# Tracked chassis for hobby and teaching robots

**Who and why**
- Hobbyists, clubs and schools want a bare tracked chassis to carry their own battery and electronics.
- We are a specialist robot-parts maker. Dealers sell it and keep spares, so worn parts must come off with hand tools.

**What it must do**
- Drive straight, steer, and spin on the spot.
- Carry 2 kg on top.
- Reach 0.35 m/s on a level floor and climb a 15° ramp, both fully loaded.
- Pass over 8 mm cables lying between the tracks.
- Let the owner take up track wear without new parts.

**Limits**
- Footprint at most 230 mm long and 350 mm wide.
- At most 1.6 kg without battery and electronics.
- Flat mounting area of at least 140 x 160 mm.
- Dry indoor floors, with dust and lint.

**Must work with**
- The owner's 12 V two-channel motor controller, 5 A a channel. Rated draw is 29 W in total.
- Connection without soldering, and no way to plug in reversed.
- Controller boards on M2.5 screws; a battery strap 20 mm wide.
- Metric ISO threads.

**Abuse**
- Beginners will jam a track and hold full power. With 5 A in the motor, nothing may break or take a lasting bend.

**Volume and cost**
- 1,000 a year.
- Dealer shelf price about €160; parts and labour at most €70.

**Our shop and suppliers**
- In house: milling, turning, sawing, 3D printing, sheet cutting and bending, small presses, assembly.
- Regular suppliers: plastic and rubber moulding, die and sand casting, extrusion, gear cutting, welding, plating, anodising, and catalogue motors, bearings, drive parts and fasteners.

# The design

Coordinates: x runs toward the motor end, y across, z up from the floor; x = 0 is the middle axle.

**1. A jammed track sets the strength, not the payload**
- At the limits the robot weighs 1.6 + 2 = 3.6 kg, or 35 N. A 15° ramp takes 35 x sin 15° = 9 N. With 15% rolling drag assumed, that makes 14 N.
- A motor running 150 rpm (15.7 rad/s) at 12 V gives 12 / 15.7 = 0.76 N m per ampere before losses. At 5 A, through four gear stages of 89% each, that is 2.4 N m. The motor class is rated only 1.4 N m stalled, but I design for 2.4.
- On a 26.5 mm pitch radius this pulls the track with 90.5 N. Both runs pull on an end wheel: 2 x 90.5 x cos 13.5° = 176 N at the front, 2 x 90.5 x cos 28° = 160 N at the rear.

**2. The sprocket goes above the wheels**
- A sprocket behind the rear wheel would add at least 53 mm, half of each diameter. The length would pass 250 mm, against the limit of 230.
- A sprocket in place of the rear wheel would load the gearbox shaft with the robot's weight and every knock.
- Raised to x = 36, z = 83, it costs no length and stays off the floor.
- Three wheels a side stand 72 and 69.1 mm apart. Springing would add six arms, pivots and springs for little gain on indoor floors, so the wheels are unsprung.

**3. The deck and the motors set the width**
- The mounting area and two bends need 168 mm. The width limit, less 60 mm a side for track and gap, allows 230. I take 190.
- The motors then lie end to end with 57 mm between their solder tags.
- Track centres are 265 mm apart and 141 mm lies on the ground. Spinning at a friction of 0.6 takes 0.6 x 35 x 141 / 4 / 265 = 2.8 N a track, well within the motors' rated pull.

**4. Buy the track and cut the sprocket to suit**
- Our own track would need a mould and 118 pinned hinges per chassis. The cost aim decides for a catalogue chain: acetal links on stainless pins, 45 mm wide, 8.3 mm pitch, 59 links a loop.
- Twenty teeth lay down 166 mm a turn, so 150 rpm gives 0.41 m/s. A 100 rpm motor would give 0.28 and miss the target.
- The link takes the two sprocket discs 30 mm apart, centre to centre. Its horns run between the wheel discs with 0.7 mm at each side.
- The front axle slides 1 mm back to close a new track and 5 mm forward for wear. Forward travel takes up 5 x (1 + cos 27°) = 9.5 mm, more than one link, so a link can then come out.

**5. One folded sheet, doubled where the pull is greatest**
- Deck and side plates are one U of 2 mm aluminium 5052-H32. Separate plates would need brackets and squaring.
- A frame of 1.5 mm steel would weigh about 0.38 kg more and bring the chassis to 1.8 kg.
- Aluminium of 1.5 mm would have (2 / 1.5)² = 1.8 times the bending stress at the axle seats.
- Two braces tie the lower halves of the side plates. Their long flanges double the side plates at the front and rear axles. In a jam a single rear seat would yield at the edge of its hole and keep an estimated 0.1° of set.

**6. Stub axles with a large bearing inside and a small one outside**
- The track's pull acts midway between the sprocket discs, 16.6 mm beyond the root of the axle's journal. There the bending moment is 176 x 16.6 = 2,920 N mm.
- A 6 mm journal sees 140 MPa. A 4 mm one would see about 475, too much for free-cutting steel.
- So an MF106ZZ sits in the inner disc and an MF84ZZ in the outer one. Both are shielded against lint.
- Each wheel has 0.4 mm of end play, so the end screw never squeezes the balls.

**7. The drive from motor to sprocket**
- Two 14 W gearmotors meet the rated draw. At 0.3 N m rated they pull 11 N each, 22 N together, against the ramp's 14.
- The motor hangs 7 mm below its shaft. Turned the other way up, the gearbox would reach z = 108.5 and hit the deck, whose underside is at 106.
- A brass hexagon coupler carries both sprocket discs. The outer disc is clamped by an M4 screw. If that slips, the hexagon catches in the inner disc after 1.7°.

**8. Leads**
- Each motor has a red and a black lead to its own keyed plug, rated 8.5 A.
- The motors stand back to back and need opposite polarity, so two plugs alike could be swapped and would drive the robot backward. The left plug therefore has two poles and the right one four, with pins in two opposite corners only.
- The four-pole mating half doesn't enter the two-pole plug. The two-pole half is a single column, so in the four-pole plug it meets one pin at most and the motor stays dead.
- The plugs snap into a tab on the front brace, near the deck's 26 mm opening. The tab takes the plugging force, and no lead crosses a moving joint.

**Making**
- Frame, braces and sprocket discs: laser-cut; frame and braces then folded; all black anodised.
- Wheel discs: 12,000 a year with one outline, so one blanking die, then two reamed seat sizes.
- Axles and couplers: turned from hexagon bar.
- Bought: tracks, gearmotors, bearings, standoffs, plugs, fasteners.

**Assembly and service**
1. Screw on the bare middle axles while a key and a spanner have room.
2. Fit the braces, then the front and rear axles, whose screws pass through wide washers and the braces' flanges.
3. Fit the motors with leads soldered on, and snap in the plugs.
4. Build each sprocket on its coupler with the index holes in line, slide it on the shaft and tighten the set screws.
5. Build each wheel on its axle, which centres both discs, and fit the end screw.
6. Lay the track round, press in its last pin, pull the front axle forward and tighten.

To change a motor, take off the track and then the sprocket. With the track off, a wheel comes apart from outside.

**Check against the brief**
- Driving straight: not shown. The motors have no encoders, so their speed spread has to be agreed with the supplier and the drift tested.
- Steering and spinning: force sufficient by calculation; to be tested.
- Payload: met. 20 N mid-deck gives about 10 MPa across the section through the opening, against a yield of at least 160.
- Speed: 0.39 m/s loaded, with drag assumed; to be tested.
- Ramp: pull is sufficient; grip needs a friction of 0.27; to be tested. Acetal may grip less on a smooth ramp; the links then need rubber pads.
- Clearance: met, 10 mm under the side plates for 8 mm cables.
- Track wear: met, 9.5 mm of take-up.
- Footprint: met, 206 x 310 mm with the front axles fully forward.
- Mass: met. Frame and braces 430, drives 370, sprockets 155, wheels 275 and tracks 200 g make 1.43 kg.
- Mounting area: met, 162 x 182 mm flat against 140 x 160, with 3 mm board holes and 44 x 6 mm strap slots.
- Supply: met, 2 x 12 V x 1.2 A = 29 W.
- Connection without soldering: met. The plugs' mating halves aren't supplied; the owner buys them ready crimped, and two leads of the four-pole one stay unused.
- No reversed plugging: met. Each plug is keyed, and swapped mating halves drive nothing: the four-pole one doesn't fit the two-pole plug, and the two-pole one closes no circuit in the other.
- Hand tools: to be tested on the track's pins, which are pressed in; a worn wheel bearing is changed with its disc.
- Metric ISO threads: met, M2, M3 and M4 coarse.
- Dust and lint: to be tested; the wheel bearings are shielded, but the gearboxes have no seals.
- Jam at 5 A: missed by estimate. At 2.4 N m the rear seats, doubled and with wide washers like the front ones, reach about 185 x 160 / 176 = 168 MPa against a typical yield of 193, but a guaranteed one of only 160. That goes by the front seats, whose nearest brace screw is 15 mm from the axle; at the rear it is 18 mm. Thicker braces or a stronger sheet must come first, then the test.
- Cost: not costed. The bought track, the folded frame and the shared die serve it. Quotes and labour times have to be added up against the €70 before release.

Other weak spots under a jam:
- The front seats reach an estimated 185 MPa against the same guaranteed 160. Fully forward, the axle is 20 mm from its brace screw; the new braces have to be sized for that.
- The outer front bearing carries 176 x 15.1 / 19.2 = 138 N against a static rating of about 140. That is no margin: the maker must confirm the rating, or a larger bearing go in.
- The sprocket overhangs the gearbox's sleeve bearing, and each set screw takes about 1,050 N. Both are to be tested, as is the chain at 90 N.
- Nothing in the chassis limits the torque. The gearbox may see 2.4 N m against the 1.4 listed, and a held stall heats a 14 W motor with 12 x 5 = 60 W. Each motor needs a cut-out, which isn't in the model yet, and the maker's word on its gears.

design.py (build123d, millimetres) builds the pieces and their assembly, and ends with product, the parts list, where each made piece names the folder of its shop programs. Its other words: bodies: what moves as one, the first standing still; joins: how the copies of a body hold; joints: a tree, each at 0 in the pose drawn; couples: gears, screws, belts and cables; rolls: how it runs on the floor; cables: drawn only; order: each copy with the way it comes from, and how far; show: about six seconds of the product at work; along: threaded on before the wire is fixed; carries: the load of its use; yearly: how many are made in a year; spec: the ratings, loads, sizes and flows of such a product; drives: what moves each axis; tools: tool points with their payload; tolerances: datums, sizes and fits that matter, by piece. Part 1 of 2:

FILE: design.py
"""Tracked robot tank chassis: a bent aluminium frame, two gear motors and two triangular link tracks.

x runs from the front to the motor end, y across, z up from the floor. Round pieces are built about their own z axis,
which points outward once they are fitted.
"""

from collections import namedtuple
from math import acos, atan2, cos, degrees, dist, hypot, pi, radians, sin, tan

from build123d import *


BASE = (Align.CENTER, Align.CENTER, Align.MIN)
HANG = (Align.CENTER, Align.CENTER, Align.MAX)
LEFT, RIGHT = SIDES = (-1, 1)

# ISO metric coarse threads, with their tap drill and clearance hole
Thread = namedtuple("Thread", "d pitch core clear")
M2, M3, M4 = Thread(2, 0.4, 1.6, 2.4), Thread(3, 0.5, 2.5, 3.4), Thread(4, 0.7, 3.3, 4.5)
DRILL_POINT = 118
RUN_OUT = 3  # pitches of drilled hole under a blind thread
MOUTH = 0.15  # countersink beyond a thread's diameter
CHAMFER = 0.4

# Track link: x from the knuckles to the eyes, y inward from the outer edge, z toward the tread
LINKS, LINK_PITCH, TRACK_WIDTH = 59, 8.3, 45  # the pitch is that of the taut track, with the play of its hinges taken up
KNUCKLE_R = 1.7  # also the thickness of the link's plate
HINGE_PLAY, HINGE_GAP = 0.2, 0.3
CLEAT_TOP, CLEAT_WIDTH, CLEAT_ROUND, CLEAT_NOSE = 3.2, 2.5, 0.5, 3
EYES = ((2, 4.4), (16.2, 17.8), (25.7, 27.3), (36.2, 37.8))
RIB_ROOTS = ((2, 8.6), (14, 20), (23, 30), (33.6, 39.4))
RIB_TIPS = ((2, 5.4), (15.4, 18.6), (24.9, 28.1), (35.4, 38.6))
RIB_HEIGHT, RIB_WIDTH = 1.5, 0.9
PLATE_EDGE = 39.4  # beyond it the teeth of the inner sprocket disc pass between the knuckles
TAB_LENGTH = 4.2
TOOTH_WINDOW = (9.2, 12.8)
HORN_Y = (24.6, 38.4)  # between the discs of a road wheel
HORN_HEIGHT, HORN_ROOT, HORN_TIP = 5.5, (3.8, 1.8), (2, 1.2)
PIN_D, PIN_LENGTH = 1.4, 42
PIN_Z = CLEAT_TOP

# Road wheel and sprocket
DISC_T = 2
WHEEL_D = 49
WHEEL_PCD, WHEEL_SPACER = 18, 17
WHEEL_WINDOW = (12.5, 18.5, 64)  # inner radius, outer radius, degrees
TEETH = 20
TOOTH_ANGLE = 360 / TEETH
PITCH_R = LINK_PITCH / 2 / sin(pi / TEETH)
ROOT_R = PITCH_R - KNUCKLE_R - HINGE_PLAY / 2
TIP_D = 57
GULLET_R, FLANK_ANGLE, TIP_ROUND = 2.5, 24, 0.7
SPROCKET_PCD, SPROCKET_SPACER = 22, 28
SPROCKET_WINDOW = (10.5, 19, 70)
WINDOW_ROUND = 1
INDEX_R, INDEX_D = 19, 3
SPACERS = 3
SPACER_AF, SPACER_THREAD = 5, 7.5

# Wheel bearings. Both are pressed home to their flanges and slide on the axle, so that no screw loads their balls.
Bearing = namedtuple("Bearing", "bore d flange inner_ring")
SMALL_BEARING = Bearing(4, 8, 9.2, 5)  # MF84ZZ, in the outer disc
LARGE_BEARING = Bearing(6, 10, 11.2, 7)  # MF106ZZ, in the inner disc
BEARING_W, FLANGE_W, BEARING_EDGE = 3, 0.6, 0.2
SEAT_PRESS, SEAT_BAND, SEAT_CHAMFER = 0.01, (-0.009, 0.006), 0.3  # N7, with retaining compound against creep
END_PLAY = 0.4  # of a wheel between the axle's shoulder and the end screw; it takes the scatter of discs and spacers

# Axes
AXLE_Z = PIN_Z + KNUCKLE_R + WHEEL_D / 2
REAR_X, MIDDLE_X = 72, 0
GROUND_LINKS = 17
FRONT_X = REAR_X - GROUND_LINKS * LINK_PITCH
SPROCKET_X, SPROCKET_Z = 36, 83
WHEELS = {"front": (FRONT_X, 114), "middle": (MIDDLE_X, 35), "rear": (REAR_X, 76)}  # x, and the angle at which it stands
INDEX_ANGLE = -31
DISC_Y = 113  # inner face of all inner discs
WHEEL_OUT = DISC_Y + 2 * DISC_T + WHEEL_SPACER
SPROCKET_OUT = DISC_Y + 2 * DISC_T + SPROCKET_SPACER
TRACK_Y = SPROCKET_OUT - DISC_T / 2 + sum(TOOTH_WINDOW) / 2  # outer edge

# Frame
SHEET, BEND_R = 2, 2
FRAME_WIDTH, DECK_Z = 190, 108
DECK_LENGTH, BEND_LENGTH = 162, 141
TONGUE_LENGTH, TONGUE_WIDTH = 20, 72
CORNER_R = 1
RELIEF_W, RELIEF_DEPTH = 2, 5  # at the ends of the bends
OPENING_X, OPENING_D = -11, 26
CORNER_HOLE_X, CORNER_HOLE_Y, CORNER_HOLE_D = 50, 81.5, 4
CABLE_HOLE_D, CABLE_HOLES = 6, ((-74, 0), (OPENING_X, 79), (-27, 33.5), (17.5, 33.5))  # each also mirrored in y
BOARD_HOLE_D, BOARD_HOLES = 3, ((-47, 52), (-42.5, 38.5), (19, 52), (30.5, 38.5), (33, 52))  # each also mirrored in y
ODD_HOLE = (-47, -60)
STRAP_SLOT, STRAP_SLOT_Y = (44, 6), 52
CROSS_SLOT, CROSS_SLOT_SPAN = (32, 3.2), 74
REAR_SLOT, REAR_SLOT_AT = (20, 3.5), (60, 39.5)
DECK_WINDOW, DECK_WINDOWS = (16, 9), ((OPENING_X, 67, 0), (34.5, -19, 90), (50, 0, 90))  # x, y, angle
SIDE_LENGTH = 178
KNEE_Z, NOSE_Z, TAIL_Z = 80.5, 61, 32
LOBE_Z, LOBE_ROUND = 10, 10
ARCH_X, ARCH_Z, ARCH_FOOT, ARCH_CROWN = 36, 20.5, 56, 32
SIDE_HOLE_Z = 94
SLOT_BACK, SLOT_FORWARD = 1, 5  # the front axle's travel from a taut new track: back to close it, forward to take up more than one link
OUTSIDE_Y = FRAME_WIDTH / 2
INSIDE_Y = OUTSIDE_Y - SHEET
FLAT_Y, FLAT_Z = INSIDE_Y - BEND_R, DECK_Z - SHEET - BEND_R  # where a bend leaves the deck and meets the side

# Both braces
BRACE_X, BRACE_SCREW_Z, BRACE_SCREW_SPAN = 44, 35, 20
BRACE_ROUND = 3
BRACE_FLAT_Y = INSIDE_Y - SHEET - BEND_R

# Front brace: its flanges double the side plates behind the front axles, and its web takes the tracks' pull across the frame.
# The rear brace does the same for the rear axles: it has this web and these flanges, turned half round, but no tab.
FRONT_BRACE_NOSE, FRONT_BRACE_BACK, FRONT_BRACE_FOOT, FRONT_BRACE_TOP = -84, -29, 21, 50
WAIST_WIDTH, WAIST_LENGTH, WAIST_FLARE, WAIST_ROUND = 20, 96, 35, 10
PANEL_WIDTH, PANEL_TOP = 50, 69  # the upturned tab that holds the plugs
FRONT_FLAT_Z, PANEL_FLAT_Z = FRONT_BRACE_TOP - SHEET - BEND_R, FRONT_BRACE_TOP + BEND_R  # where the bends meet flange and tab
PANEL_X = FRONT_BRACE_BACK + BEND_R + SHEET  # its rear face

# Gear motor, 37 mm class: six M3 holes on a 31 mm circle, 12 mm boss 7 mm off centre, 6 mm D-shaft
GEARBOX_D, GEARBOX_LENGTH = 37, 26.5
CAN_D, CAN_LENGTH, CAN_WALL = 34, 32, 0.8
CAP_LENGTH, CAP_BOSS_D, CAP_BOSS_H, BUSH_D = 3, 10, 1.5, 5
CAP_FACE_D, CAP_STEP = 30, 0.5
SHAFT_OFFSET, MOTOR_PCD = 7, 31
BOSS_D, BOSS_LENGTH, BOSS_HOLE_D = 12, 6.5, 12.4
SHAFT_D, SHAFT_LENGTH, SHAFT_FLAT, FLAT_LENGTH = 6, 15.5, 5.4, 12
SHAFT_PLAY = 0.02
MOTOR_SCREW_ANGLES = (30, 150, 210, 330)  # from the shaft's side
MOTOR_THREAD = 3.5  # screws may enter by 3 at most
TAG_R, TAG_ANGLE, TAG_FOOT_D = 12, 120, 5.5
TAG_T, TAG_WIDTH, TAG_LENGTH = 0.5, 2.8, 5.6
MOTOR_BACK_Y = INSIDE_Y - GEARBOX_LENGTH - CAN_LENGTH

# Coupler
COUPLER_AF, COUPLER_PLAY, COUPLER_CHAMFER = 12, 0.2, 1
KEY_AF, KEY_BAND = COUPLER_AF + COUPLER_PLAY, 0.1  # the inner sprocket disc's hexagon, and the band of each of its flats
COUPLER_Y = INSIDE_Y + BOSS_LENGTH + 1
COUPLER_LENGTH = SPROCKET_OUT - DISC_T - COUPLER_Y
BORE_DEPTH = INSIDE_Y + BOSS_LENGTH + SHAFT_LENGTH - COUPLER_Y  # its floor stops on the shaft's end and sets the line of the track
PILOT_D, PILOT_PLAY, PILOT_LENGTH, PILOT_CHAMFER = 6, 0.1, 1.7, 0.3  # centres the outer sprocket disc
SET_SCREW_Z, SET_SCREW_LENGTH = (4.5, 9), 4  # between side plate and sprocket, where a key reaches them
COUPLER_SCREW_LENGTH, CAPTIVE_WASHER_D, CAPTIVE_WASHER_T = 8, 8, 0.5

# Axle
M4_DEPTH, M2_DEPTH = 9, 6.5
FOOT_AF, FOOT_T = 16, 2.5
NECK_D, NECK_ROUND = 8, 1
NECK_CHAMFER = (NECK_D - LARGE_BEARING.inner_ring) / 2  # so that the shoulder touches the inner ring only
JOURNAL_PLAY, JOURNAL_ROUND, JOURNAL_CHAMFER = 0.03, 0.2, 0.3  # the zinc takes 0.01 of the play
JOURNAL_D, TIP_JOURNAL_D = LARGE_BEARING.bore - JOURNAL_PLAY, SMALL_BEARING.bore - JOURNAL_PLAY
TIP_LENGTH = 4.5  # its step stays clear of the small bearing
SHOULDER_Z = DISC_Y - FLANGE_W - OUTSIDE_Y
AXLE_LENGTH = WHEEL_OUT + FLANGE_W + END_PLAY - OUTSIDE_Y
END_SCREW_LENGTH, END_HEAD_D, END_HEAD_T = 5, 5, 0.7
WASHER_D, WASHER_BORE, WASHER_T = 12, 4.3, 1  # ISO 7093 M4, behind the front and rear axles

# Motor leads and their plugs, which snap into the front brace
LEAD_D = 1.8
PLUG_SIDE, PLUG_NOSE, PLUG_TAIL, PLUG_PITCH = 6.9, 10.5, 6.5, 3  # Micro-Fit 3.0
PLUG_WINDOW, PLUG_NOTCH = (11, 7.2), (2.4, 1.5)  # its panel cut-out, with the notch that keys it
PLUG_Y, PLUG_Z = 13, 60
PLUG_EXTRA = {LEFT: 0, RIGHT: PLUG_PITCH}  # the right plug is wider by a second column of poles
PLUG_POLES = {LEFT: ((0, PLUG_PITCH / 2), (0, -PLUG_PITCH / 2)),  # plus and minus, in y and z from the plug's middle
              RIGHT: ((-PLUG_PITCH / 2, PLUG_PITCH / 2), (PLUG_PITCH / 2, -PLUG_PITCH / 2))}  # crosswise, so that the left plug's mating half meets one at most


def polar(radius, angle):
    return radius * cos(radians(angle)), radius * sin(radians(angle))


# ---------------------------------------------------------------- frame and braces

def both_sides(points):
    return sorted({(x, side * y) for x, y in points for side in SIDES})


def motor_screw_points():
    """In the motor's face: the shaft at the origin, the motor's axis below it."""
    return [(x, y - SHAFT_OFFSET) for x, y in (polar(MOTOR_PCD / 2, 90 - angle) for angle in MOTOR_SCREW_ANGLES)]


def brace_screw_points():
    """The front brace's two, then the rear brace's."""
    return [(end * BRACE_X + k * BRACE_SCREW_SPAN / 2, BRACE_SCREW_Z) for end in (-1, 1) for k in (-1, 1)]


def tension_slot_sketch():
    """The front axle's slot, in x and z."""
    with BuildSketch() as slot:
        with Locations((FRONT_X + (SLOT_BACK - SLOT_FORWARD) / 2, AXLE_Z)):
            SlotCenterToCenter(SLOT_BACK + SLOT_FORWARD, M4.clear)
    return slot.sketch


def deck_sketch():
    """The flat of the deck between its two bends, in x and y."""
    with BuildSketch() as deck:
        Rectangle(DECK_LENGTH, FRAME_WIDTH)
        with Locations((-DECK_LENGTH / 2, 0)):
            Rectangle(2 * TONGUE_LENGTH, TONGUE_WIDTH)
        fillet(deck.vertices(), CORNER_R)
        with GridLocations(0, FRAME_WIDTH, 1, 2):
            Rectangle(BEND_LENGTH, 2 * (OUTSIDE_Y - FLAT_Y), mode=Mode.SUBTRACT)
        with GridLocations(BEND_LENGTH + RELIEF_W, FRAME_WIDTH, 2, 2):
            SlotOverall(2 * RELIEF_DEPTH, RELIEF_W, rotation=90, mode=Mode.SUBTRACT)
        with Locations((OPENING_X, 0)):
            Circle(OPENING_D / 2, mode=Mode.SUBTRACT)
            with GridLocations(0, 2 * STRAP_SLOT_Y, 1, 2):
                SlotOverall(*STRAP_SLOT, mode=Mode.SUBTRACT)
            with GridLocations(CROSS_SLOT_SPAN, 0, 2, 1):
                SlotOverall(*CROSS_SLOT, rotation=90, mode=Mode.SUBTRACT)
        with GridLocations(2 * CORNER_HOLE_X, 2 * CORNER_HOLE_Y, 2, 2):
            Circle(CORNER_HOLE_D / 2, mode=Mode.SUBTRACT)
        with Locations(*both_sides(CABLE_HOLES)):
            Circle(CABLE_HOLE_D / 2, mode=Mode.SUBTRACT)
        with Locations(*both_sides(BOARD_HOLES), ODD_HOLE):
            Circle(BOARD_HOLE_D / 2, mode=Mode.SUBTRACT)
        with Locations(*both_sides([REAR_SLOT_AT])):
            SlotOverall(*REAR_SLOT, mode=Mode.SUBTRACT)
        with Locations(*[Location((x, y), angle) for x, y, angle in DECK_WINDOWS]):
            Rectangle(*DECK_WINDOW, mode=Mode.SUBTRACT)
    return deck.sketch


def side_sketch():
    """The flat of a side plate below its bend, in x and z."""
    top, end, slot = BEND_LENGTH / 2, SIDE_LENGTH / 2, tension_slot_sketch()
    with BuildSketch() as side:
        Polygon((-top, FLAT_Z), (-top, KNEE_Z), (-end, NOSE_Z), (-end, LOBE_Z), (end, LOBE_Z), (end, TAIL_Z), (top, FLAT_Z), align=None)
        fillet(side.vertices().group_by(Axis.Y)[0], LOBE_ROUND)
        with Locations((-ARCH_X, 0), (ARCH_X, 0)):
            Polygon((-ARCH_FOOT / 2, LOBE_Z), (ARCH_FOOT / 2, LOBE_Z), (ARCH_CROWN / 2, ARCH_Z), (-ARCH_CROWN / 2, ARCH_Z), align=None, mode=Mode.SUBTRACT)
        with Locations((MIDDLE_X, AXLE_Z), (REAR_X, AXLE_Z)):
            Circle(M4.clear / 2, mode=Mode.SUBTRACT)
        add(slot, mode=Mode.SUBTRACT)
        with Locations(*brace_screw_points()):
            Circle(M3.clear / 2, mode=Mode.SUBTRACT)
        with Locations((SPROCKET_X, SPROCKET_Z)):
            Circle(BOSS_HOLE_D / 2, mode=Mode.SUBTRACT)
            with Locations(*motor_screw_points()):
                Circle(M3.clear / 2, mode=Mode.SUBTRACT)
        with Locations((-CORNER_HOLE_X, SIDE_HOLE_Z), (CORNER_HOLE_X, SIDE_HOLE_Z)):
            Circle(CORNER_HOLE_D / 2, mode=Mode.SUBTRACT)
    return side.sketch


def bend_sketch(centre, quadrant):
    """The section of a 90 degree bend about its centre; quadrant says which way it lies."""
    with BuildSketch() as bend:
        with Locations(centre):
            Circle(BEND_R + SHEET)
            Circle(BEND_R, mode=Mode.SUBTRACT)
            Rectangle(BEND_R + 2 * SHEET, BEND_R + 2 * SHEET, align=quadrant, mode=Mode.INTERSECT)
    return bend.sketch


def make_frame():
    """Deck and side plates: one sheet, bent to a U."""
    deck, side = deck_sketch(), side_sketch()
    bend = bend_sketch((FLAT_Y, FLAT_Z), (Align.MIN, Align.MIN))
    with BuildPart() as frame:
        extrude(Plane.XZ.offset(-OUTSIDE_Y) * side, amount=SHEET, dir=(0, -1, 0))
        extrude(Plane.YZ * bend, amount=BEND_LENGTH / 2, both=True)
        mirror(about=Plane.XZ)
        extrude(Plane.XY.offset(DECK_Z - SHEET) * deck, amount=SHEET, dir=(0, 0, 1))
    return frame.part


def brace_web_sketch():
    """The flat of a brace between its bends, in x and y, as it stands at the front."""
    waist_x, waist_y = FRONT_BRACE_BACK - WAIST_WIDTH, WAIST_LENGTH / 2
    with BuildSketch() as web:
        with Locations((FRONT_BRACE_NOSE, 0)):
            Rectangle(FRONT_BRACE_BACK - FRONT_BRACE_NOSE, 2 * BRACE_FLAT_Y, align=(Align.MIN, Align.CENTER))
        Polygon((FRONT_BRACE_NOSE, -waist_y - WAIST_FLARE), (waist_x, -waist_y), (waist_x, waist_y), (FRONT_BRACE_NOSE, waist_y + WAIST_FLARE),
                align=None, mode=Mode.SUBTRACT)
        fillet(web.vertices().filter_by(lambda v: abs(v.Y) < BRACE_FLAT_Y - SHEET), WAIST_ROUND)
    return web.sketch


def brace_flange_sketch(seat):
    """An end flange of a brace below its bend, in x and z, with that hole for the axle's screw."""
    with BuildSketch() as flange:
        with Locations((FRONT_BRACE_NOSE, FRONT_BRACE_FOOT)):
            Rectangle(FRONT_BRACE_BACK - FRONT_BRACE_NOSE, FRONT_FLAT_Z - FRONT_BRACE_FOOT, align=Align.MIN)
        fillet(flange.vertices().group_by(Axis.Y)[0], BRACE_ROUND)
        with Locations(*brace_screw_points()[:2]):
            Circle(M3.clear / 2, mode=Mode.SUBTRACT)
        add(seat, mode=Mode.SUBTRACT)
    return flange.sketch


def panel_sketch():
    """The plugs' tab above its bend, in y and z."""
    with BuildSketch() as panel:
        with Locations((0, PANEL_FLAT_Z)):
            Rectangle(PANEL_WIDTH, PANEL_TOP - PANEL_FLAT_Z, align=(Align.CENTER, Align.MIN))
        fillet(panel.vertices().group_by(Axis.Y)[-1], BRACE_ROUND)
        for side in SIDES:
            with Locations((side * PLUG_Y, PLUG_Z)):
                Rectangle(PLUG_WINDOW[0] + PLUG_EXTRA[side], PLUG_WINDOW[1], mode=Mode.SUBTRACT)
            with Locations((side * PLUG_Y, PLUG_Z + PLUG_WINDOW[1] / 2)):
                Rectangle(*PLUG_NOTCH, align=(Align.CENTER, Align.MIN), mode=Mode.SUBTRACT)
    return panel.sketch


def folded_brace(seat):
    """One sheet, with both ends folded down."""
    web, flange = brace_web_sketch(), brace_flange_sketch(seat)
    end_bend = bend_sketch((BRACE_FLAT_Y, FRONT_FLAT_Z), (Align.MIN, Align.MIN))
    with BuildPart() as brace:
        extrude(Plane.XZ.offset(-INSIDE_Y) * flange, amount=SHEET, dir=(0, -1, 0))
        extrude(Plane.YZ.offset(FRONT_BRACE_NOSE) * end_bend, amount=FRONT_BRACE_BACK - FRONT_BRACE_NOSE, dir=(1, 0, 0))
        mirror(about=Plane.XZ)
        extrude(Plane.XY.offset(FRONT_BRACE_TOP) * web, amount=SHEET, dir=(0, 0, -1))
    return brace.part


def make_brace():
    """The rear brace, drawn as it would stand at the front. Its axles don't slide, so their holes are round."""
    with BuildSketch() as seat:
        with Locations((-REAR_X, AXLE_Z)):
            Circle(M4.clear / 2)
    return folded_brace(seat.sketch)


def make_front_brace():
    """With the plugs' tab folded up."""
    body, panel = folded_brace(tension_slot_sketch()), panel_sketch()
    panel_bend = bend_sketch((FRONT_BRACE_BACK, PANEL_FLAT_Z), (Align.MIN, Align.MAX))
    with BuildPart() as brace:
        add(body)
        extrude(Plane.XZ * panel_bend, amount=PANEL_WIDTH / 2, both=True)
        extrude(Plane.YZ.offset(PANEL_X) * panel, amount=SHEET, dir=(-1, 0, 0))
    return brace.part


# ---------------------------------------------------------------- discs

def window_sketch(inner, outer, span):
    """A curved window, half-way between two spacers."""
    first, middle, last = (180 / SPACERS + k * span / 2 for k in (-1, 0, 1))
    with BuildSketch() as window:
        with BuildLine():
            ThreePointArc(polar(outer, first), polar(outer, middle), polar(outer, last))
            Line(polar(outer, last), polar(inner, last))
            ThreePointArc(polar(inner, last), polar(inner, middle), polar(inner, first))
            Line(polar(inner, first), polar(outer, first))
        make_face()
        fillet(window.vertices(), WINDOW_ROUND)
    return window.sketch


def seat_d(bearing):
    return bearing.d - SEAT_PRESS


def wheel_disc(bearing):
    """The discs of a road wheel differ in their press seat only."""
    window = window_sketch(*WHEEL_WINDOW)
    with BuildPart() as disc:
        with BuildSketch():
            Circle(WHEEL_D / 2)
            with PolarLocations(0, SPACERS):
                add(window, mode=Mode.SUBTRACT)
            with PolarLocations(WHEEL_PCD / 2, SPACERS):
                Circle(M3.clear / 2, mode=Mode.SUBTRACT)
        extrude(amount=DISC_T)
        with Locations((0, 0, DISC_T)):
            CounterSinkHole(seat_d(bearing) / 2, seat_d(bearing) / 2 + SEAT_CHAMFER, counter_sink_angle=90)
    return disc.part


def make_outer_wheel_disc():
    return wheel_disc(SMALL_BEARING)


def make_inner_wheel_disc():
    return wheel_disc(LARGE_BEARING)


def sprocket_sketch():
    """What both sprocket discs share. The index hole lies on x, in line with a spacer and a tooth."""
    window = window_sketch(*SPROCKET_WINDOW)
    with BuildSketch() as gullet:
        with BuildLine():
            seat = CenterArc((ROOT_R + GULLET_R, 0), GULLET_R, 90 + FLANK_ANGLE, 180 - 2 * FLANK_ANGLE)
            upper = PolarLine(seat @ 0, 2 * GULLET_R, FLANK_ANGLE)
            lower = PolarLine(seat @ 1, 2 * GULLET_R, -FLANK_ANGLE)
            Line(upper @ 1, lower @ 1)
        make_face()
    with BuildSketch() as disc:
        Circle(TIP_D / 2)
        with PolarLocations(0, TEETH, TOOTH_ANGLE / 2):
            add(gullet.sketch, mode=Mode.SUBTRACT)
        fillet(disc.vertices().filter_by(lambda v: hypot(v.X, v.Y) > TIP_D / 2 - TIP_ROUND), TIP_ROUND)
        with PolarLocations(0, SPACERS):
            add(window, mode=Mode.SUBTRACT)
        with PolarLocations(SPROCKET_PCD / 2, SPACERS):
            Circle(M3.clear / 2, mode=Mode.SUBTRACT)
        with Locations((INDEX_R, 0)):
            Circle(INDEX_D / 2, mode=Mode.SUBTRACT)
    return disc.sketch


def make_outer_sprocket_disc():
    outline = sprocket_sketch()
    with BuildPart() as disc:
        extrude(outline, amount=DISC_T)
        Hole(PILOT_D / 2)
    return disc.part


def make_inner_sprocket_disc():
    outline, key = sprocket_sketch(), hexagon_sketch(KEY_AF)
    with BuildPart() as disc:
        extrude(outline, amount=DISC_T)
        extrude(key, amount=DISC_T, mode=Mode.SUBTRACT)  # keys onto the coupler
    return disc.part


# ---------------------------------------------------------------- turned pieces

def hexagon_sketch(across_flats):
    """Two flats face +x and -x."""
    with BuildSketch() as hexagon:
        RegularPolygon(across_flats / 2, 6, major_radius=False, rotation=30)
    return hexagon.sketch


def across_corners(across_flats):
    return across_flats / cos(radians(30))


def point_length(drill):
    return drill / 2 / tan(radians(DRILL_POINT / 2))


def tapped_hole(thread, depth):
    """The room of a countersunk, tapped hole that runs down from z = 0 and ends in the drill's point."""
    r, core_r, drilled = thread.d / 2, thread.core / 2, depth + RUN_OUT * thread.pitch
    with BuildPart() as hole:
        with BuildSketch(Plane.XZ):
            Polygon((0, 0), (0, -drilled - point_length(thread.core)), (core_r, -drilled), (core_r, -depth), (r, -depth), (r, -MOUTH), (r + MOUTH, 0), align=None)
        revolve(axis=Axis.Z)
    return hole.part


FROM_BELOW = Rot(180, 0, 0)


def make_coupler():
    """Hexagon bar: the bore for the motor's 6 mm D-shaft at z = 0, two set screws on its flat, a pilot with an M4 thread at the far end."""
    bar, thread = hexagon_sketch(COUPLER_AF), tapped_hole(M4, M4_DEPTH)
    with BuildPart() as coupler:
        extrude(bar, amount=COUPLER_LENGTH)
        with Locations((0, 0, COUPLER_LENGTH)):  # turned lead-in for the inner disc, and the outer disc's pilot
            nose = across_corners(COUPLER_AF) / 2 - COUPLER_CHAMFER
            Cone(nose + COUPLER_LENGTH, nose, COUPLER_LENGTH, align=HANG, mode=Mode.INTERSECT)
            Cylinder((PILOT_D - PILOT_PLAY) / 2, PILOT_LENGTH, align=BASE)
        chamfer(coupler.edges().sort_by(Axis.Z)[-1], PILOT_CHAMFER)
        with Locations(FROM_BELOW):
            CounterSinkHole(SHAFT_D / 2, SHAFT_D / 2 + CHAMFER, BORE_DEPTH, counter_sink_angle=90)
        with Locations((0, 0, COUPLER_LENGTH + PILOT_LENGTH)):
            add(thread, mode=Mode.SUBTRACT)
        with Locations(*[Plane(origin=(0, 0, z), z_dir=(-1, 0, 0)) for z in SET_SCREW_Z]):
            Cylinder(M3.d / 2, COUPLER_AF / 2, align=BASE, mode=Mode.SUBTRACT)
    return coupler.part


def rim(part, d, z):
    """The round edge of that diameter at that height."""
    return part.edges().filter_by(GeomType.CIRCLE).filter_by(lambda edge: dist((2 * edge.radius, edge.arc_center.Z), (d, z)) < 0.001)


def make_axle():
    """A wide hexagon foot with an M4 thread, a neck, the journal for an MF106ZZ, and a tip for an MF84ZZ with an M2 thread."""
    bar, foot_thread, end_thread = hexagon_sketch(FOOT_AF), tapped_hole(M4, M4_DEPTH), tapped_hole(M2, M2_DEPTH)
    step_z = AXLE_LENGTH - TIP_LENGTH
    with BuildPart() as axle:
        extrude(bar, amount=FOOT_T)
        Cylinder(NECK_D / 2, SHOULDER_Z, align=BASE)
        Cylinder(JOURNAL_D / 2, step_z, align=BASE)
        Cylinder(TIP_JOURNAL_D / 2, AXLE_LENGTH, align=BASE)
        fillet(rim(axle, NECK_D, FOOT_T), NECK_ROUND)
        fillet(rim(axle, JOURNAL_D, SHOULDER_Z) + rim(axle, TIP_JOURNAL_D, step_z), JOURNAL_ROUND)
        chamfer(rim(axle, NECK_D, SHOULDER_Z), NECK_CHAMFER)
        chamfer(rim(axle, JOURNAL_D, step_z) + rim(axle, TIP_JOURNAL_D, AXLE_LENGTH), JOURNAL_CHAMFER)
        with Locations(FROM_BELOW):
            add(foot_thread, mode=Mode.SUBTRACT)
        with Locations((0, 0, AXLE_LENGTH)):
            add(end_thread, mode=Mode.SUBTRACT)
    return axle.part


# ---------------------------------------------------------------- track, which is sold as a pinned chain

KNUCKLES = [(eye[1] + HINGE_PLAY, end) for eye, end in zip(EYES, [start - HINGE_PLAY for start, _ in EYES[1:]] + [TRACK_WIDTH])]
PLATE_START, PLATE_END = KNUCKLE_R + HINGE_GAP, LINK_PITCH - KNUCKLE_R - HINGE_GAP


def across(y):
    """A section of the link at y, in x and z; it extrudes toward the outer edge."""
    return Plane.XZ.offset(-y)


def track_link():
    with BuildPart() as link:
        # Plate, with its webs to the knuckles, the tab at its outer edge and the window for the outer sprocket disc
        with BuildSketch():
            with Locations((PLATE_START, EYES[0][0])):
                Rectangle(PLATE_END - PLATE_START, PLATE_EDGE - EYES[0][0], align=Align.MIN)
            for start, end in KNUCKLES:
                with Locations((0, start)):
                    Rectangle(PLATE_START, min(end, PLATE_EDGE) - start, align=Align.MIN)
            with Locations((LINK_PITCH / 2, 0)):
                Rectangle(TAB_LENGTH, EYES[0][1], align=(Align.CENTER, Align.MIN))
            with Locations((0, TOOTH_WINDOW[0])):
                Rectangle(LINK_PITCH, TOOTH_WINDOW[1] - TOOTH_WINDOW[0], align=Align.MIN, mode=Mode.SUBTRACT)
        extrude(amount=-KNUCKLE_R)
        # Ribs that taper from the cleat to each eye, the stud beside the window and the rim of the tab
        with BuildSketch():
            for root, tip in zip(RIB_ROOTS, RIB_TIPS):
                Polygon((PLATE_START, root[0]), (PLATE_END, tip[0]), (PLATE_END, tip[1]), (PLATE_START, root[1]), align=None)
                Polygon((PLATE_START, root[0] + RIB_WIDTH), (PLATE_END - RIB_WIDTH, tip[0] + RIB_WIDTH), (PLATE_END - RIB_WIDTH, tip[1] - RIB_WIDTH),
                        (PLATE_START, root[1] - RIB_WIDTH), align=None, mode=Mode.SUBTRACT)
            with Locations((LINK_PITCH / 2, TOOTH_WINDOW[1])):
                Rectangle(RIB_WIDTH, RIB_TIPS[1][0] - TOOTH_WINDOW[1], align=(Align.CENTER, Align.MIN))
            with Locations((LINK_PITCH / 2, 0)):
                Rectangle(TAB_LENGTH, RIB_WIDTH, align=(Align.CENTER, Align.MIN))
        extrude(amount=RIB_HEIGHT)
        # Knuckles, each under its length of the cleat, which slopes off at both edges of the track
        for start, end in KNUCKLES:
            with BuildSketch(across(end)) as knuckle:
                Polygon((-KNUCKLE_R, 0), (KNUCKLE_R, 0), (CLEAT_WIDTH / 2, CLEAT_TOP), (-CLEAT_WIDTH / 2, CLEAT_TOP), align=None)
                fillet(knuckle.vertices().group_by(Axis.Y)[-1], CLEAT_ROUND)
                Circle(KNUCKLE_R)
            extrude(amount=end - start)
        with BuildSketch(Plane.YZ):
            outer_end = KNUCKLES[0][0]
            Polygon((outer_end, KNUCKLE_R), (outer_end + CLEAT_NOSE, CLEAT_TOP), (outer_end, CLEAT_TOP), align=None)
            Polygon((TRACK_WIDTH, KNUCKLE_R), (TRACK_WIDTH, CLEAT_TOP), (TRACK_WIDTH - CLEAT_NOSE / 2, CLEAT_TOP), align=None)
        extrude(amount=KNUCKLE_R, both=True, mode=Mode.SUBTRACT)
        # Eyes
        for start, end in EYES:
            with BuildSketch(across(end)):
                with Locations((LINK_PITCH, 0)):
                    Circle(KNUCKLE_R)
                with Locations((PLATE_END, -KNUCKLE_R)):
                    Rectangle(LINK_PITCH - PLATE_END, KNUCKLE_R + RIB_HEIGHT, align=Align.MIN)
            extrude(amount=end - start)
        # Guide horns
        for y in HORN_Y:
            for size, z in ((HORN_ROOT, -KNUCKLE_R), (HORN_TIP, -KNUCKLE_R - HORN_HEIGHT)):
                with BuildSketch(Plane.XY.offset(z)):
                    with Locations((LINK_PITCH / 2, y)):
                        Rectangle(*size)
            loft(ruled=True)
        # The bore, on whose far side the neighbour's pin pulls, and the link's own pin, fast in its eyes
        with BuildSketch(across(TRACK_WIDTH)):
            with Locations((HINGE_PLAY / 2, 0)):
                Circle((PIN_D + HINGE_PLAY) / 2)
        extrude(amount=TRACK_WIDTH, mode=Mode.SUBTRACT)
        with BuildSketch(across(EYES[0][0])):
            with Locations((LINK_PITCH, 0)):
                Circle(PIN_D / 2)
        extrude(amount=-PIN_LENGTH)
    return link.part


def pitch_line(sag):
    """Close points on the line of the pins: from the ground round the rear wheel, the sprocket and the front wheel."""
    wrap = hypot(WHEEL_D / 2 + KNUCKLE_R, LINK_PITCH / 2)
    wheels = [(REAR_X, AXLE_Z, wrap), (SPROCKET_X, SPROCKET_Z, PITCH_R), (FRONT_X, AXLE_Z, wrap)]
    leaves = [degrees(atan2(b[1] - a[1], b[0] - a[0]) - acos((a[2] - b[2]) / dist(a[:2], b[:2]))) % 360 for a, b in zip(wheels, wheels[1:])]
    angles = [degrees(atan2(PIN_Z - AXLE_Z, LINK_PITCH / 2)), *leaves, 300]
    steps = [k / 200 for k in range(201)]
    rear, sprocket, front = [[Vector(x, z) + polar(r, a + (b - a) * t) for t in steps] for (x, z, r), a, b in zip(wheels, angles, angles[1:])]
    rear_run = [rear[-1] * (1 - t) + sprocket[0] * t for t in steps]
    upper_run = [sprocket[-1] * (1 - t) + front[0] * t - polar(sag * sin(pi * t) ** 2, leaves[1]) for t in steps]
    return [(point.X, point.Y) for point in rear + rear_run + sprocket + upper_run + front]


def lay_track():
    """The (x, z) of every pin. The links lie flat between the end wheels, and the upper run sags until the loop closes."""
    ground = [(FRONT_X + (k + 0.5) * LINK_PITCH, PIN_Z) for k in range(GROUND_LINKS)]
    taut, slack = 0, LINK_PITCH
    while slack - taut > 0.001:
        sag = (taut + slack) / 2
        line = pitch_line(sag)
        pins = line[:1]
        for a, b in zip(line, line[1:]):
            near, far = dist(pins[-1], a), dist(pins[-1], b)
            if far >= LINK_PITCH and len(pins) < LINKS - GROUND_LINKS:
                t = (LINK_PITCH - near) / (far - near)
                pins.append((a[0] + (b[0] - a[0]) * t, a[1] + (b[1] - a[1]) * t))
        taut, slack = (sag, slack) if dist(pins[-1], ground[0]) < LINK_PITCH else (taut, sag)
    return ground + pins


PINS = lay_track()


def make_track(side):
    """The closed loop, its outer edge on y = 0. Both tracks have their tabs outward, so their links point opposite ways."""
    link, pins = track_link(), [Vector(x, 0, z) for x, z in PINS[::side]]
    return Compound([Plane(origin=a, x_dir=b - a, z_dir=(b - a).cross(Vector(0, -side, 0))).location * link for a, b in zip(pins, pins[1:] + pins[:1])])


# ---------------------------------------------------------------- other bought parts

def make_gearbox():
    """The mounting face is z = 0, the shaft's axis is z, and the motor's axis lies below it in y."""
    with BuildPart() as gearbox:
        with Locations((0, -SHAFT_OFFSET)):
            Cylinder(GEARBOX_D / 2, GEARBOX_LENGTH, align=HANG)
            chamfer(gearbox.edges().filter_by(GeomType.CIRCLE), CHAMFER)
            with PolarLocations(MOTOR_PCD / 2, 6):
                Cylinder(M3.d / 2, MOTOR_THREAD, align=HANG, mode=Mode.SUBTRACT)
        Cylinder(BOSS_D / 2, BOSS_LENGTH, align=BASE)
        chamfer(gearbox.edges().sort_by(Axis.Z)[-1], 2 * CHAMFER)
        Cylinder((SHAFT_D + SHAFT_PLAY) / 2, 2 * BOSS_LENGTH, mode=Mode.SUBTRACT)
    return gearbox.part


def make_motor_can():
    """The end cap lies in its mouth at z = 0, round the rear bush."""
    with BuildPart() as can:
        Cylinder(CAN_D / 2, CAN_LENGTH, align=BASE)
        fillet(can.edges().sort_by(Axis.Z)[-1], 2 * CAN_WALL)
        Cylinder(CAN_D / 2 - CAN_WALL, CAP_LENGTH, align=BASE, mode=Mode.SUBTRACT)
        with Locations((0, 0, CAP_LENGTH)):
            Cylinder(BUSH_D / 2, CAP_LENGTH + CAP_BOSS_H, align=HANG)
    return can.part


def make_motor_cap():
    with BuildPart() as cap:
        Cylinder(CAN_D / 2 - CAN_WALL, CAP_LENGTH, align=BASE)
        Cylinder(CAP_FACE_D / 2, CAP_STEP, align=HANG)
        Cylinder(CAP_BOSS_D / 2, CAP_BOSS_H, align=HANG)
        fillet(cap.edges().sort_by(Axis.Z)[0], CAN_WALL)
        Hole(BUSH_D / 2)
    return cap.part


TAG_EYE_Z = TAG_WIDTH / 2 - TAG_LENGTH


def make_solder_tag():
    with BuildPart() as tag:
        with BuildSketch(Plane.YZ):
            Rectangle(TAG_WIDTH, -TAG_EYE_Z, align=(Align.CENTER, Align.MAX))
            with Locations((0, TAG_EYE_Z)):
                Circle(TAG_WIDTH / 2)
                Circle(TAG_WIDTH / 4, mode=Mode.SUBTRACT)
        extrude(amount=TAG_T / 2, both=True)
        Cylinder(TAG_FOOT_D / 2, TAG_T, align=HANG)
    return tag.part


def make_output_shaft():
    """The flat faces -x."""
    with BuildPart() as shaft:
        with Locations((0, 0, -BOSS_LENGTH)):
            Cylinder((SHAFT_D - SHAFT_PLAY) / 2, 2 * BOSS_LENGTH + SHAFT_LENGTH, align=BASE)
        chamfer(shaft.edges().sort_by(Axis.Z)[-1], CHAMFER)
        with Locations((SHAFT_D / 2 - SHAFT_FLAT, 0, BOSS_LENGTH + SHAFT_LENGTH)):
            Box(SHAFT_D, SHAFT_D, FLAT_LENGTH, align=(Align.MAX, Align.CENTER, Align.MAX), mode=Mode.SUBTRACT)
    return shaft.part


def spacer(length):
    """A hexagon standoff with an M3 thread in each end."""
    bar, thread = hexagon_sketch(SPACER_AF), tapped_hole(M3, SPACER_THREAD)
    with BuildPart() as post:
        extrude(bar, amount=length)
        with Locations(FROM_BELOW, (0, 0, length)):
            add(thread, mode=Mode.SUBTRACT)
    return post.part


def make_wheel_spacer():
    return spacer(WHEEL_SPACER)


def make_sprocket_spacer():
    return spacer(SPROCKET_SPACER)


def make_plug(side):
    """Micro-Fit 3.0 panel plug: the stop wings bear on the panel at x = 0, two ears snap behind it, and the leads enter at +x."""
    wall, mouth_depth, pin, ear, ear_height, barb, wing, play = 0.8, 7, 0.6, 0.7, 3, 0.5, 1.2, 0.1
    top, half, edge = PLUG_SIDE / 2, (PLUG_SIDE + PLUG_EXTRA[side]) / 2, (PLUG_WINDOW[0] + PLUG_EXTRA[side]) / 2 - play
    root_x, barb_x = 1 - PLUG_NOSE, -SHEET - play
    poles = PLUG_POLES[side]
    with BuildPart() as plug:
        with BuildSketch():
            Polygon((root_x, 0), (root_x + wing, 0), (root_x + wing, half), (root_x + 2 * wing, edge - ear), (-wing / 2, edge - ear), (-wing / 2, edge),
                    (barb_x, edge), (barb_x, edge + play + barb), (root_x + 2 * wing, edge), (root_x, half), align=None)
            Rectangle(wing, edge + wing, align=Align.MIN)
        extrude(amount=ear_height / 2, both=True)
        mirror(about=Plane.XZ)
        with BuildSketch(Plane.YZ.offset(-PLUG_NOSE)):
            Rectangle(2 * half, PLUG_SIDE)
        extrude(amount=PLUG_NOSE + PLUG_TAIL)
        with BuildSketch(Plane.XZ):  # the catch for the mating half's latch
            Polygon((root_x, top), (root_x + 2 * wing, top), (root_x + 2 * wing, top + wing), align=None)
        extrude(amount=ear, both=True)
        with BuildSketch(Plane.YZ.offset(-PLUG_NOSE)) as mouth:
            Rectangle(PLUG_PITCH + PLUG_EXTRA[side], PLUG_SIDE - wall)
            chamfer(mouth.vertices().group_by(Axis.Y)[0], wall)
            with Locations(*poles):
                Rectangle(pin, pin, mode=Mode.SUBTRACT)
        extrude(amount=mouth_depth, mode=Mode.SUBTRACT)
        with BuildSketch(Plane.YZ.offset(PLUG_TAIL)):
            with Locations(*poles):
                Circle(LEAD_D / 2)
        extrude(amount=-PLUG_TAIL, mode=Mode.SUBTRACT)
    return plug.part


def make_bearing_outer(bearing):
    """With its shields; the flange's seat is z = 0 and the flange lies above it."""
    edge, wall, shield_depth = 0.15, 0.5, 0.2
    with BuildPart() as ring:
        Cylinder(bearing.d / 2, BEARING_W - FLANGE_W, align=HANG)
        Cylinder(bearing.flange / 2, FLANGE_W, align=BASE)
        chamfer(ring.edges().sort_by(Axis.Z)[0], edge)
        Hole(bearing.inner_ring / 2 + edge)
        with Locations((0, 0, FLANGE_W), (0, 0, FLANGE_W - BEARING_W)):
            Cylinder(bearing.d / 2 - wall, 2 * shield_depth, mode=Mode.SUBTRACT)
    return ring.part


def make_bearing_inner(bearing):
    with BuildPart() as ring:
        with Locations((0, 0, FLANGE_W)):
            Cylinder(bearing.inner_ring / 2, BEARING_W, align=HANG)
        Hole(bearing.bore / 2)
        chamfer(rim(ring, bearing.bore, FLANGE_W) + rim(ring, bearing.bore, FLANGE_W - BEARING_W), BEARING_EDGE)
    return ring.part


def make_cap_screw(thread, length):
    """ISO 4762."""
    d, (head, key) = thread.d, {M3: (5.5, 2.5), M4: (7, 3)}[thread]
    with BuildPart() as screw:
        Cylinder(d / 2, length, align=HANG)
        chamfer(screw.edges().sort_by(Axis.Z)[0], 0.12 * d)
        Cylinder(head / 2, d, align=BASE)
        chamfer(screw.edges().sort_by(Axis.Z)[-1], 0.09 * d)
        with BuildSketch(Plane.XY.offset(d)):
            RegularPolygon(key / 2, 6, major_radius=False)
        extrude(amount=-0.55 * d, mode=Mode.SUBTRACT)
    return screw.part


def make_pan_screw(length):
    """ISO 7045 M3."""
    d, head, height = M3.d, 5.6, 2.4
    with BuildPart() as screw:
        Cylinder(d / 2, length, align=HANG)
        chamfer(screw.edges().sort_by(Axis.Z)[0], 0.12 * d)
        Cylinder(head / 2, height, align=BASE)
        fillet(screw.edges().sort_by(Axis.Z)[-1], 0.55 * height)
        with BuildSketch(Plane.XY.offset(height)):
            Rectangle(head / 2, d / 4)
            Rectangle(d / 4, head / 2)
        extrude(amount=-0.6 * height, mode=Mode.SUBTRACT)
    return screw.part


def make_coupler_screw():
    """ISO 4762 with a captive washer, which spans the pilot and bears on the disc."""
    plain = make_cap_screw(M4, COUPLER_SCREW_LENGTH)
    with BuildPart() as screw:
        with Locations((0, 0, CAPTIVE_WASHER_T)):
            add(plain)
        Cylinder(CAPTIVE_WASHER_D / 2, CAPTIVE_WASHER_T, align=BASE)
    return screw.part


def make_end_screw():
    """An M2 wafer head, which seats on the axle's end and keeps the small bearing's inner ring on."""
    with BuildPart() as screw:
        Cylinder(M2.d / 2, END_SCREW_LENGTH, align=HANG)
        chamfer(screw.edges().sort_by(Axis.Z)[0], 0.12 * M2.d)
        Cylinder(END_HEAD_D / 2, END_HEAD_T, align=BASE)
        fillet(screw.edges().sort_by(Axis.Z)[-1], END_HEAD_T / 2)
        with BuildSketch(Plane.XY.offset(END_HEAD_T)):
            Rectangle(END_HEAD_D / 2, M2.d / 4)
            Rectangle(M2.d / 4, END_HEAD_D / 2)
        extrude(amount=-0.7 * END_HEAD_T, mode=Mode.SUBTRACT)
    return screw.part


def make_set_screw():
    """ISO 4026 M3."""
    key = 1.5
    with BuildPart() as screw:
        Cylinder(M3.d / 2, SET_SCREW_LENGTH, align=HANG)
        chamfer(screw.edges().sort_by(Axis.Z)[0], 0.12 * M3.d)
        with BuildSketch():
            RegularPolygon(key / 2, 6, major_radius=False)
        extrude(amount=-key, mode=Mode.SUBTRACT)
    return screw.part


def make_lock_nut():
    """ISO 10511 M3."""
    across_flats, flats_height, collar_d, height = 5.5, 2.4, 5.2, 4
    with BuildPart() as nut:
        with BuildSketch():
            RegularPolygon(across_flats / 2, 6, major_radius=False)
        extrude(amount=flats_height)
        Cylinder(collar_d / 2, height, align=BASE)
        fillet(nut.edges().sort_by(Axis.Z)[-1], CHAMFER)
        Hole(M3.d / 2)
    return nut.part


def make_washer():
    with BuildPart() as washer:
        Cylinder(WASHER_D / 2, WASHER_T, align=BASE)
        Hole(WASHER_BORE / 2)
    return washer.part


# ---------------------------------------------------------------- places

# The sprockets stand with their gullets on the pins, and the index hole as near to INDEX_ANGLE as that allows.
TOP_PIN = max(PINS, key=lambda pin: pin[1])
TOP_ANGLE = degrees(atan2(TOP_PIN[1] - SPROCKET_Z, TOP_PIN[0] - SPROCKET_X))
SPROCKET_ANGLE = TOP_ANGLE + ((INDEX_ANGLE - TOP_ANGLE) // TOOTH_ANGLE + 0.5) * TOOTH_ANGLE
INWARD = Rot(180, 0, 0)


def outward(side, x, z, y, angle=0):
    """On the axis through (x, z), y from the middle, with z outward and x at that angle above the horizontal."""
    along, up = polar(1, angle)
    return Plane(origin=(x, side * y, z), x_dir=(along, 0, up), z_dir=(0, side, 0)).location


def on_wheels(y):
    return [outward(side, x, AXLE_Z, y, angle) for side in SIDES for x, angle in WHEELS.values()]


def on_axles(y):
    return [outward(side, x, AXLE_Z, y) for side in SIDES for x, _ in WHEELS.values()]


def on_sprockets(y):
    return [outward(side, SPROCKET_X, SPROCKET_Z, y, SPROCKET_ANGLE) for side in SIDES]


def on_motors(y, drop=0):
    """With the piece's y upward on both sides."""
    return [outward(side, SPROCKET_X, SPROCKET_Z - drop, y, 0 if side == LEFT else 180) for side in SIDES]


def on_braces(y):
    return [outward(side, x, z, y) for side in SIDES for x, z in brace_screw_points()]


def round_hub(places, pcd):
    return [place * spot for place in places for spot in PolarLocations(pcd / 2, SPACERS).local_locations]

LARGE_BEARING_PLACES, SMALL_BEARING_PLACES = [place * INWARD for place in on_wheels(DISC_Y)], on_wheels(WHEEL_OUT)
WASHER_PLACES = [outward(side, x, AXLE_Z, INSIDE_Y - SHEET) * INWARD for side in SIDES for x in (FRONT_X, REAR_X)]
AXLE_SCREW_PLACES = [outward(side, MIDDLE_X, AXLE_Z, INSIDE_Y) * INWARD for side in SIDES]
TAG_PLACES = [place * spot for place in on_motors(MOTOR_BACK_Y - CAP_STEP, SHAFT_OFFSET) for spot in PolarLocations(TAG_R, 2, TAG_ANGLE).local_locations]
SET_SCREW_PLACES = [place * Pos(SHAFT_D / 2 - SHAFT_FLAT - SET_SCREW_LENGTH, 0, z) * Rot(0, -90, 0) for place in on_sprockets(COUPLER_Y) for z in SET_SCREW_Z]

if __name__ == "__main__":
    frame, brace, front_brace, axle = make_frame(), make_brace(), make_front_brace(), make_axle()
    inner_wheel_disc, outer_wheel_disc = make_inner_wheel_disc(), make_outer_wheel_disc()
    inner_disc, outer_disc, coupler = make_inner_sprocket_disc(), make_outer_sprocket_disc(), make_coupler()
    wheel_spacer, sprocket_spacer = make_wheel_spacer(), make_sprocket_spacer()
    gearbox, can, cap, tag, shaft = make_gearbox(), make_motor_can(), make_motor_cap(), make_solder_tag(), make_output_shaft()
    outer_ring, inner_ring = make_bearing_outer(SMALL_BEARING), make_bearing_inner(SMALL_BEARING)
    large_outer_ring, large_inner_ring = make_bearing_outer(LARGE_BEARING), make_bearing_inner(LARGE_BEARING)
    m3_screw, brace_screw, motor_screw = make_cap_screw(M3, 8), make_cap_screw(M3, 10), make_pan_screw(5)
    axle_screw, seat_screw, coupler_screw = make_cap_screw(M4, 8), make_cap_screw(M4, 10), make_coupler_screw()
    end_screw, set_screw, nut, washer = make_end_screw(), make_set_screw(), make_lock_nut(), make_washer()
    assembly = Compound(children=[
        Location() * frame,  # Frame-1
        Rot(0, 0, 180) * brace,  # Brace-1
        Location() * front_brace,  # Front brace-1
        *[place * brace_screw for place in on_braces(OUTSIDE_Y)],  # Brace screw
        *[place * INWARD * nut for place in on_braces(INSIDE_Y - SHEET)],  # Brace nut
        *[place * gearbox for place in on_motors(INSIDE_Y)],  # Gearbox
        *[place * can for place in on_motors(MOTOR_BACK_Y, SHAFT_OFFSET)],  # Motor can
        *[place * cap for place in on_motors(MOTOR_BACK_Y, SHAFT_OFFSET)],  # End cap
        *[place * tag for place in TAG_PLACES],  # Solder tag
        *[place * shaft for place in on_sprockets(INSIDE_Y)],  # Output shaft
        *[place * Pos(*point) * motor_screw for place in on_motors(OUTSIDE_Y) for point in motor_screw_points()],  # Motor screw with thread lock
        Pos(PANEL_X, -PLUG_Y, PLUG_Z) * make_plug(LEFT),  # Left motor plug-1
        Pos(PANEL_X, PLUG_Y, PLUG_Z) * make_plug(RIGHT),  # Right motor plug-1
        *[place * coupler for place in on_sprockets(COUPLER_Y)],  # Coupler
        *[place * set_screw for place in SET_SCREW_PLACES],  # Set screw with thread lock
        *[place * inner_disc for place in on_sprockets(DISC_Y)],  # Inner sprocket disc
        *[place * outer_disc for place in on_sprockets(SPROCKET_OUT - DISC_T)],  # Outer sprocket disc
        *[place * sprocket_spacer for place in round_hub(on_sprockets(DISC_Y + DISC_T), SPROCKET_PCD)],  # Sprocket spacer
        *[place * INWARD * m3_screw for place in round_hub(on_sprockets(DISC_Y), SPROCKET_PCD)],  # Sprocket screw with thread lock
        *[place * m3_screw for place in round_hub(on_sprockets(SPROCKET_OUT), SPROCKET_PCD)],  # Sprocket screw with thread lock
        *[place * coupler_screw for place in on_sprockets(SPROCKET_OUT)],  # Coupler screw with thread lock
        *[place * INWARD * inner_wheel_disc for place in on_wheels(DISC_Y + DISC_T)],  # Inner wheel disc
        *[place * outer_wheel_disc for place in on_wheels(WHEEL_OUT - DISC_T)],  # Outer wheel disc
        *[place * wheel_spacer for place in round_hub(on_wheels(DISC_Y + DISC_T), WHEEL_PCD)],  # Wheel spacer
        *[place * INWARD * m3_screw for place in round_hub(on_wheels(DISC_Y), WHEEL_PCD)],  # Wheel screw with thread lock
        *[place * m3_screw for place in round_hub(on_wheels(WHEEL_OUT), WHEEL_PCD)],  # Wheel screw with thread lock
        *[place * outer_ring for place in SMALL_BEARING_PLACES],  # Bearing outer ring
        *[place * inner_ring for place in SMALL_BEARING_PLACES],  # Bearing inner ring
        *[place * large_outer_ring for place in LARGE_BEARING_PLACES],  # Large bearing outer ring
        *[place * large_inner_ring for place in LARGE_BEARING_PLACES],  # Large bearing inner ring
        *[place * axle for place in on_axles(OUTSIDE_Y)],  # Axle
        *[place * axle_screw for place in AXLE_SCREW_PLACES],  # Axle screw with thread lock
        *[place * washer for place in WASHER_PLACES],  # Seat washer
        *[place * Pos(0, 0, WASHER_T) * seat_screw for place in WASHER_PLACES],  # Seat screw with locking patch
        *[place * end_screw for place in on_axles(OUTSIDE_Y + AXLE_LENGTH)],  # End screw with thread lock
        Pos(0, -TRACK_Y) * make_track(LEFT),  # Left track-1
        Pos(0, TRACK_Y) * make_track(RIGHT),  # Right track-1
    ])


# ---------------------------------------------------------------- product

SIDE_NAMES = ("left", "right")
WHEEL_NAMES = [f"{side} {wheel} wheel" for side in SIDE_NAMES for wheel in WHEELS]
SPROCKET_NAMES = [f"{side} sprocket" for side in SIDE_NAMES]
TRACKS = ("Left track-1", "Right track-1")
PLUGS = ("Left motor plug-1", "Right motor plug-1")
WHEEL_COUNT = len(WHEEL_NAMES)
GEAR_MOTOR = "DC gear motor 37 x 58, brushed, 12 V 14 W, 70:1, 150 rpm"
MF84, MF106 = "flanged ball bearing MF84ZZ C3 4 x 8 x 3", "flanged ball bearing MF106ZZ C3 6 x 10 x 3"
TRACK = f"model tank track, {TRACK_WIDTH} wide, a chain of {LINKS} links on stainless pins, {LINK_PITCH} mm pitch"
BLACK, BRIGHT = "#1b1d1f anodised", "zinc steel"


def copies(piece, *numbers):
    return [f"{piece}-{n}" for n in numbers]


def share(piece, unit, size):
    """The copies of a piece that belong to that unit (from 0), where each unit has size of them."""
    return copies(piece, *range(unit * size + 1, (unit + 1) * size + 1))


def wheel_body(k):
    return ([f"{piece}-{k + 1}" for piece in ("Inner wheel disc", "Outer wheel disc", "Large bearing outer ring", "Bearing outer ring")]
            + share("Wheel spacer", k, SPACERS)
            + share("Wheel screw with thread lock", k, SPACERS) + share("Wheel screw with thread lock", k + WHEEL_COUNT, SPACERS))


def sprocket_body(k):
    return ([f"{piece}-{k + 1}" for piece in ("Output shaft", "Coupler", "Inner sprocket disc", "Outer sprocket disc", "Coupler screw with thread lock")]
            + share("Set screw with thread lock", k, len(SET_SCREW_Z)) + share("Sprocket spacer", k, SPACERS)
            + share("Sprocket screw with thread lock", k, SPACERS) + share("Sprocket screw with thread lock", k + len(SIDES), SPACERS))


def track_couple(k):
    """A road wheel follows its sprocket through the track, in which both sprocket discs mesh."""
    side, wheel = divmod(k, len(WHEELS))
    sprocket_disc = "Inner sprocket disc" if wheel == 0 else "Outer sprocket disc"
    return {"follows": WHEEL_NAMES[k], "drive": SPROCKET_NAMES[side], "between": [f"Outer wheel disc-{k + 1}", f"{sprocket_disc}-{side + 1}"], "belt": TRACKS[side]}


def put(names, way, travel=15):
    return {"put": names, "from": way, "travel": travel}


def wheel_steps(k, out, back):
    """A wheel is built on its axle, which centres both discs before the outer screws go in."""
    n = k + 1
    return [
        {"group": f"inner half {n}", "steps": [
            {"put": copies("Inner wheel disc", n)},
            put([f"Large bearing outer ring-{n}", f"Large bearing inner ring-{n}"], back),
            put(share("Wheel spacer", k, SPACERS), out),
            put(share("Wheel screw with thread lock", k, SPACERS), back)]},
        {"group": f"outer half {n}", "steps": [{"put": copies("Outer wheel disc", n)}, put([f"Bearing outer ring-{n}", f"Bearing inner ring-{n}"], out)]},
        put([f"@inner half {n}"], out, 30),
        put([f"@outer half {n}"], out),
        put(share("Wheel screw with thread lock", k + WHEEL_COUNT, SPACERS), out),
        put(copies("End screw with thread lock", n), out)]


def drive_steps(k, out, back):
    n, (flat_x, flat_z) = k + 1, polar(-1, SPROCKET_ANGLE)
    return [
        put([f"{piece}-{n}" for piece in ("Gearbox", "Motor can", "End cap", "Output shaft")] + share("Solder tag", k, 2), back, 25),
        put(share("Motor screw with thread lock", k, len(MOTOR_SCREW_ANGLES)), out),
        put([PLUGS[k]], [1, 0, 0]),  # the plug comes with the motor, on leads soldered beforehand
        {"group": SPROCKET_NAMES[k], "steps": [
            {"put": copies("Inner sprocket disc", n)},
            put(share("Sprocket spacer", k, SPACERS), out),
            put(share("Sprocket screw with thread lock", k, SPACERS), back),
            put(copies("Outer sprocket disc", n), out),
            put(copies("Coupler", n), back, 40),  # it centres both discs before the outer screws go in
            put(copies("Coupler screw with thread lock", n), out),
            put(share("Sprocket screw with thread lock", k + len(SIDES), SPACERS), out)]},
        put([f"@{SPROCKET_NAMES[k]}"], out, 30),
        put(share("Set screw with thread lock", k, len(SET_SCREW_Z)), [flat_x, 0, flat_z])]


def order():
    """The axles go on bare, with their hexagons open to a spanner: the middle ones first, the others once the braces' flanges are behind them."""
    ways = [([0, side, 0], [0, -side, 0]) for side in SIDES]
    steps = [{"put": ["Frame-1"]}]
    for k, (out, back) in enumerate(ways):
        steps += [put(share("Axle", k, len(WHEELS))[1:2], out), put(copies("Axle screw with thread lock", k + 1), back)]
    steps += [put(["Brace-1", "Front brace-1"], [0, 0, -1], 70)]
    for k, (out, back) in enumerate(ways):
        steps += [put(share("Brace screw", k, 4), out), put(share("Brace nut", k, 4), back)]
        steps += [put(share("Axle", k, len(WHEELS))[::2], out), put(share("Seat washer", k, 2), back), put(share("Seat screw with locking patch", k, 2), back)]
    for k, (out, back) in enumerate(ways):
        steps += drive_steps(k, out, back)
        for wheel in range(len(WHEELS)):
            steps += wheel_steps(k * len(WHEELS) + wheel, out, back)
    # Each track is laid round open and closed by its last pin; the front axle is then pulled forward and tightened
    return steps + [{"put": [track], "in_place": "wound"} for track in TRACKS]


def lead(k):
    """From solder tag k forward into its plug. The upper tag is plus."""
    side, plus = SIDES[k // 2], k % 2 == 0
    tag = (TAG_PLACES[k] * Pos(0, 0, TAG_EYE_Z)).position
    pole_y, pole_z = PLUG_POLES[side][k % 2]
    y, z = side * PLUG_Y + pole_y, PLUG_Z + pole_z
    forward = [-1, 0, 0]
    return {"d": LEAD_D, "finish": "red plastic" if plus else "black plastic", "through": [
        ["frame", list(tag), [-1, -side / 2, 0]],
        ["frame", [PANEL_X + 2 * PLUG_TAIL, y, z], forward],
        ["frame", [PANEL_X + PLUG_TAIL / 2, y, z], forward]]}


def thread_at(thread, male, start, end):
    return {"male": male, "d": thread.d, "pitch": thread.pitch, "from": [0, 0, start], "to": [0, 0, end]}


def standoff(length, grams):
    return {"bought": f"hexagon standoff M3 x {length}, female-female, {SPACER_AF} AF", "material": "brass", "finish": "brass", "grams": grams,
            "threads": [thread_at(M3, False, 0, SPACER_THREAD), thread_at(M3, False, length, length - SPACER_THREAD)]}


def seat_tolerance(bearing):
    return {"datums": [[0, bearing.d, DISC_T]], "features": [{"at": [0, 0, DISC_T / 2], "d": seat_d(bearing), "size": list(SEAT_BAND), "ra": 0.8}]}


product = {
    "name": "Tracked robot tank chassis",
    "yearly": 1000,
    "pieces": {
        "Frame": {"folder": "frame", "material": "aluminium 5052-H32", "finish": BLACK},
        "Brace": {"folder": "brace", "material": "aluminium 5052-H32", "finish": BLACK},
        "Front brace": {"folder": "front_brace", "material": "aluminium 5052-H32", "finish": BLACK},
        "Inner wheel disc": {"folder": "inner_wheel_disc", "material": "aluminium 5052-H32", "finish": BLACK},
        "Outer wheel disc": {"folder": "outer_wheel_disc", "material": "aluminium 5052-H32", "finish": BLACK},
        "Inner sprocket disc": {"folder": "inner_sprocket_disc", "material": "aluminium 5052-H32", "finish": BLACK},
        "Outer sprocket disc": {"folder": "outer_sprocket_disc", "material": "aluminium 5052-H32", "finish": BLACK},
        "Coupler": {"folder": "coupler", "material": "brass C360", "finish": "brass"},
        "Axle": {"folder": "axle", "material": "free-cutting steel 11SMnPb30", "finish": "#2e3033 zinc steel"},
        "Left track": {"bought": TRACK, "material": "acetal (POM)", "finish": "#2a2b30 plastic", "grams": 100},
        "Right track": {"bought": TRACK, "material": "acetal (POM)", "finish": "#2a2b30 plastic", "grams": 100},
        "Gearbox": {"bought": GEAR_MOTOR, "material": "steel", "finish": BRIGHT, "grams": 95,
                    "threads": [{"male": False, "d": M3.d, "pitch": M3.pitch, "from": [x, y, 0], "to": [x, y, -MOTOR_THREAD]} for x, y in motor_screw_points()]},
        "Motor can": {"bought": GEAR_MOTOR, "material": "steel", "finish": BRIGHT, "grams": 80},
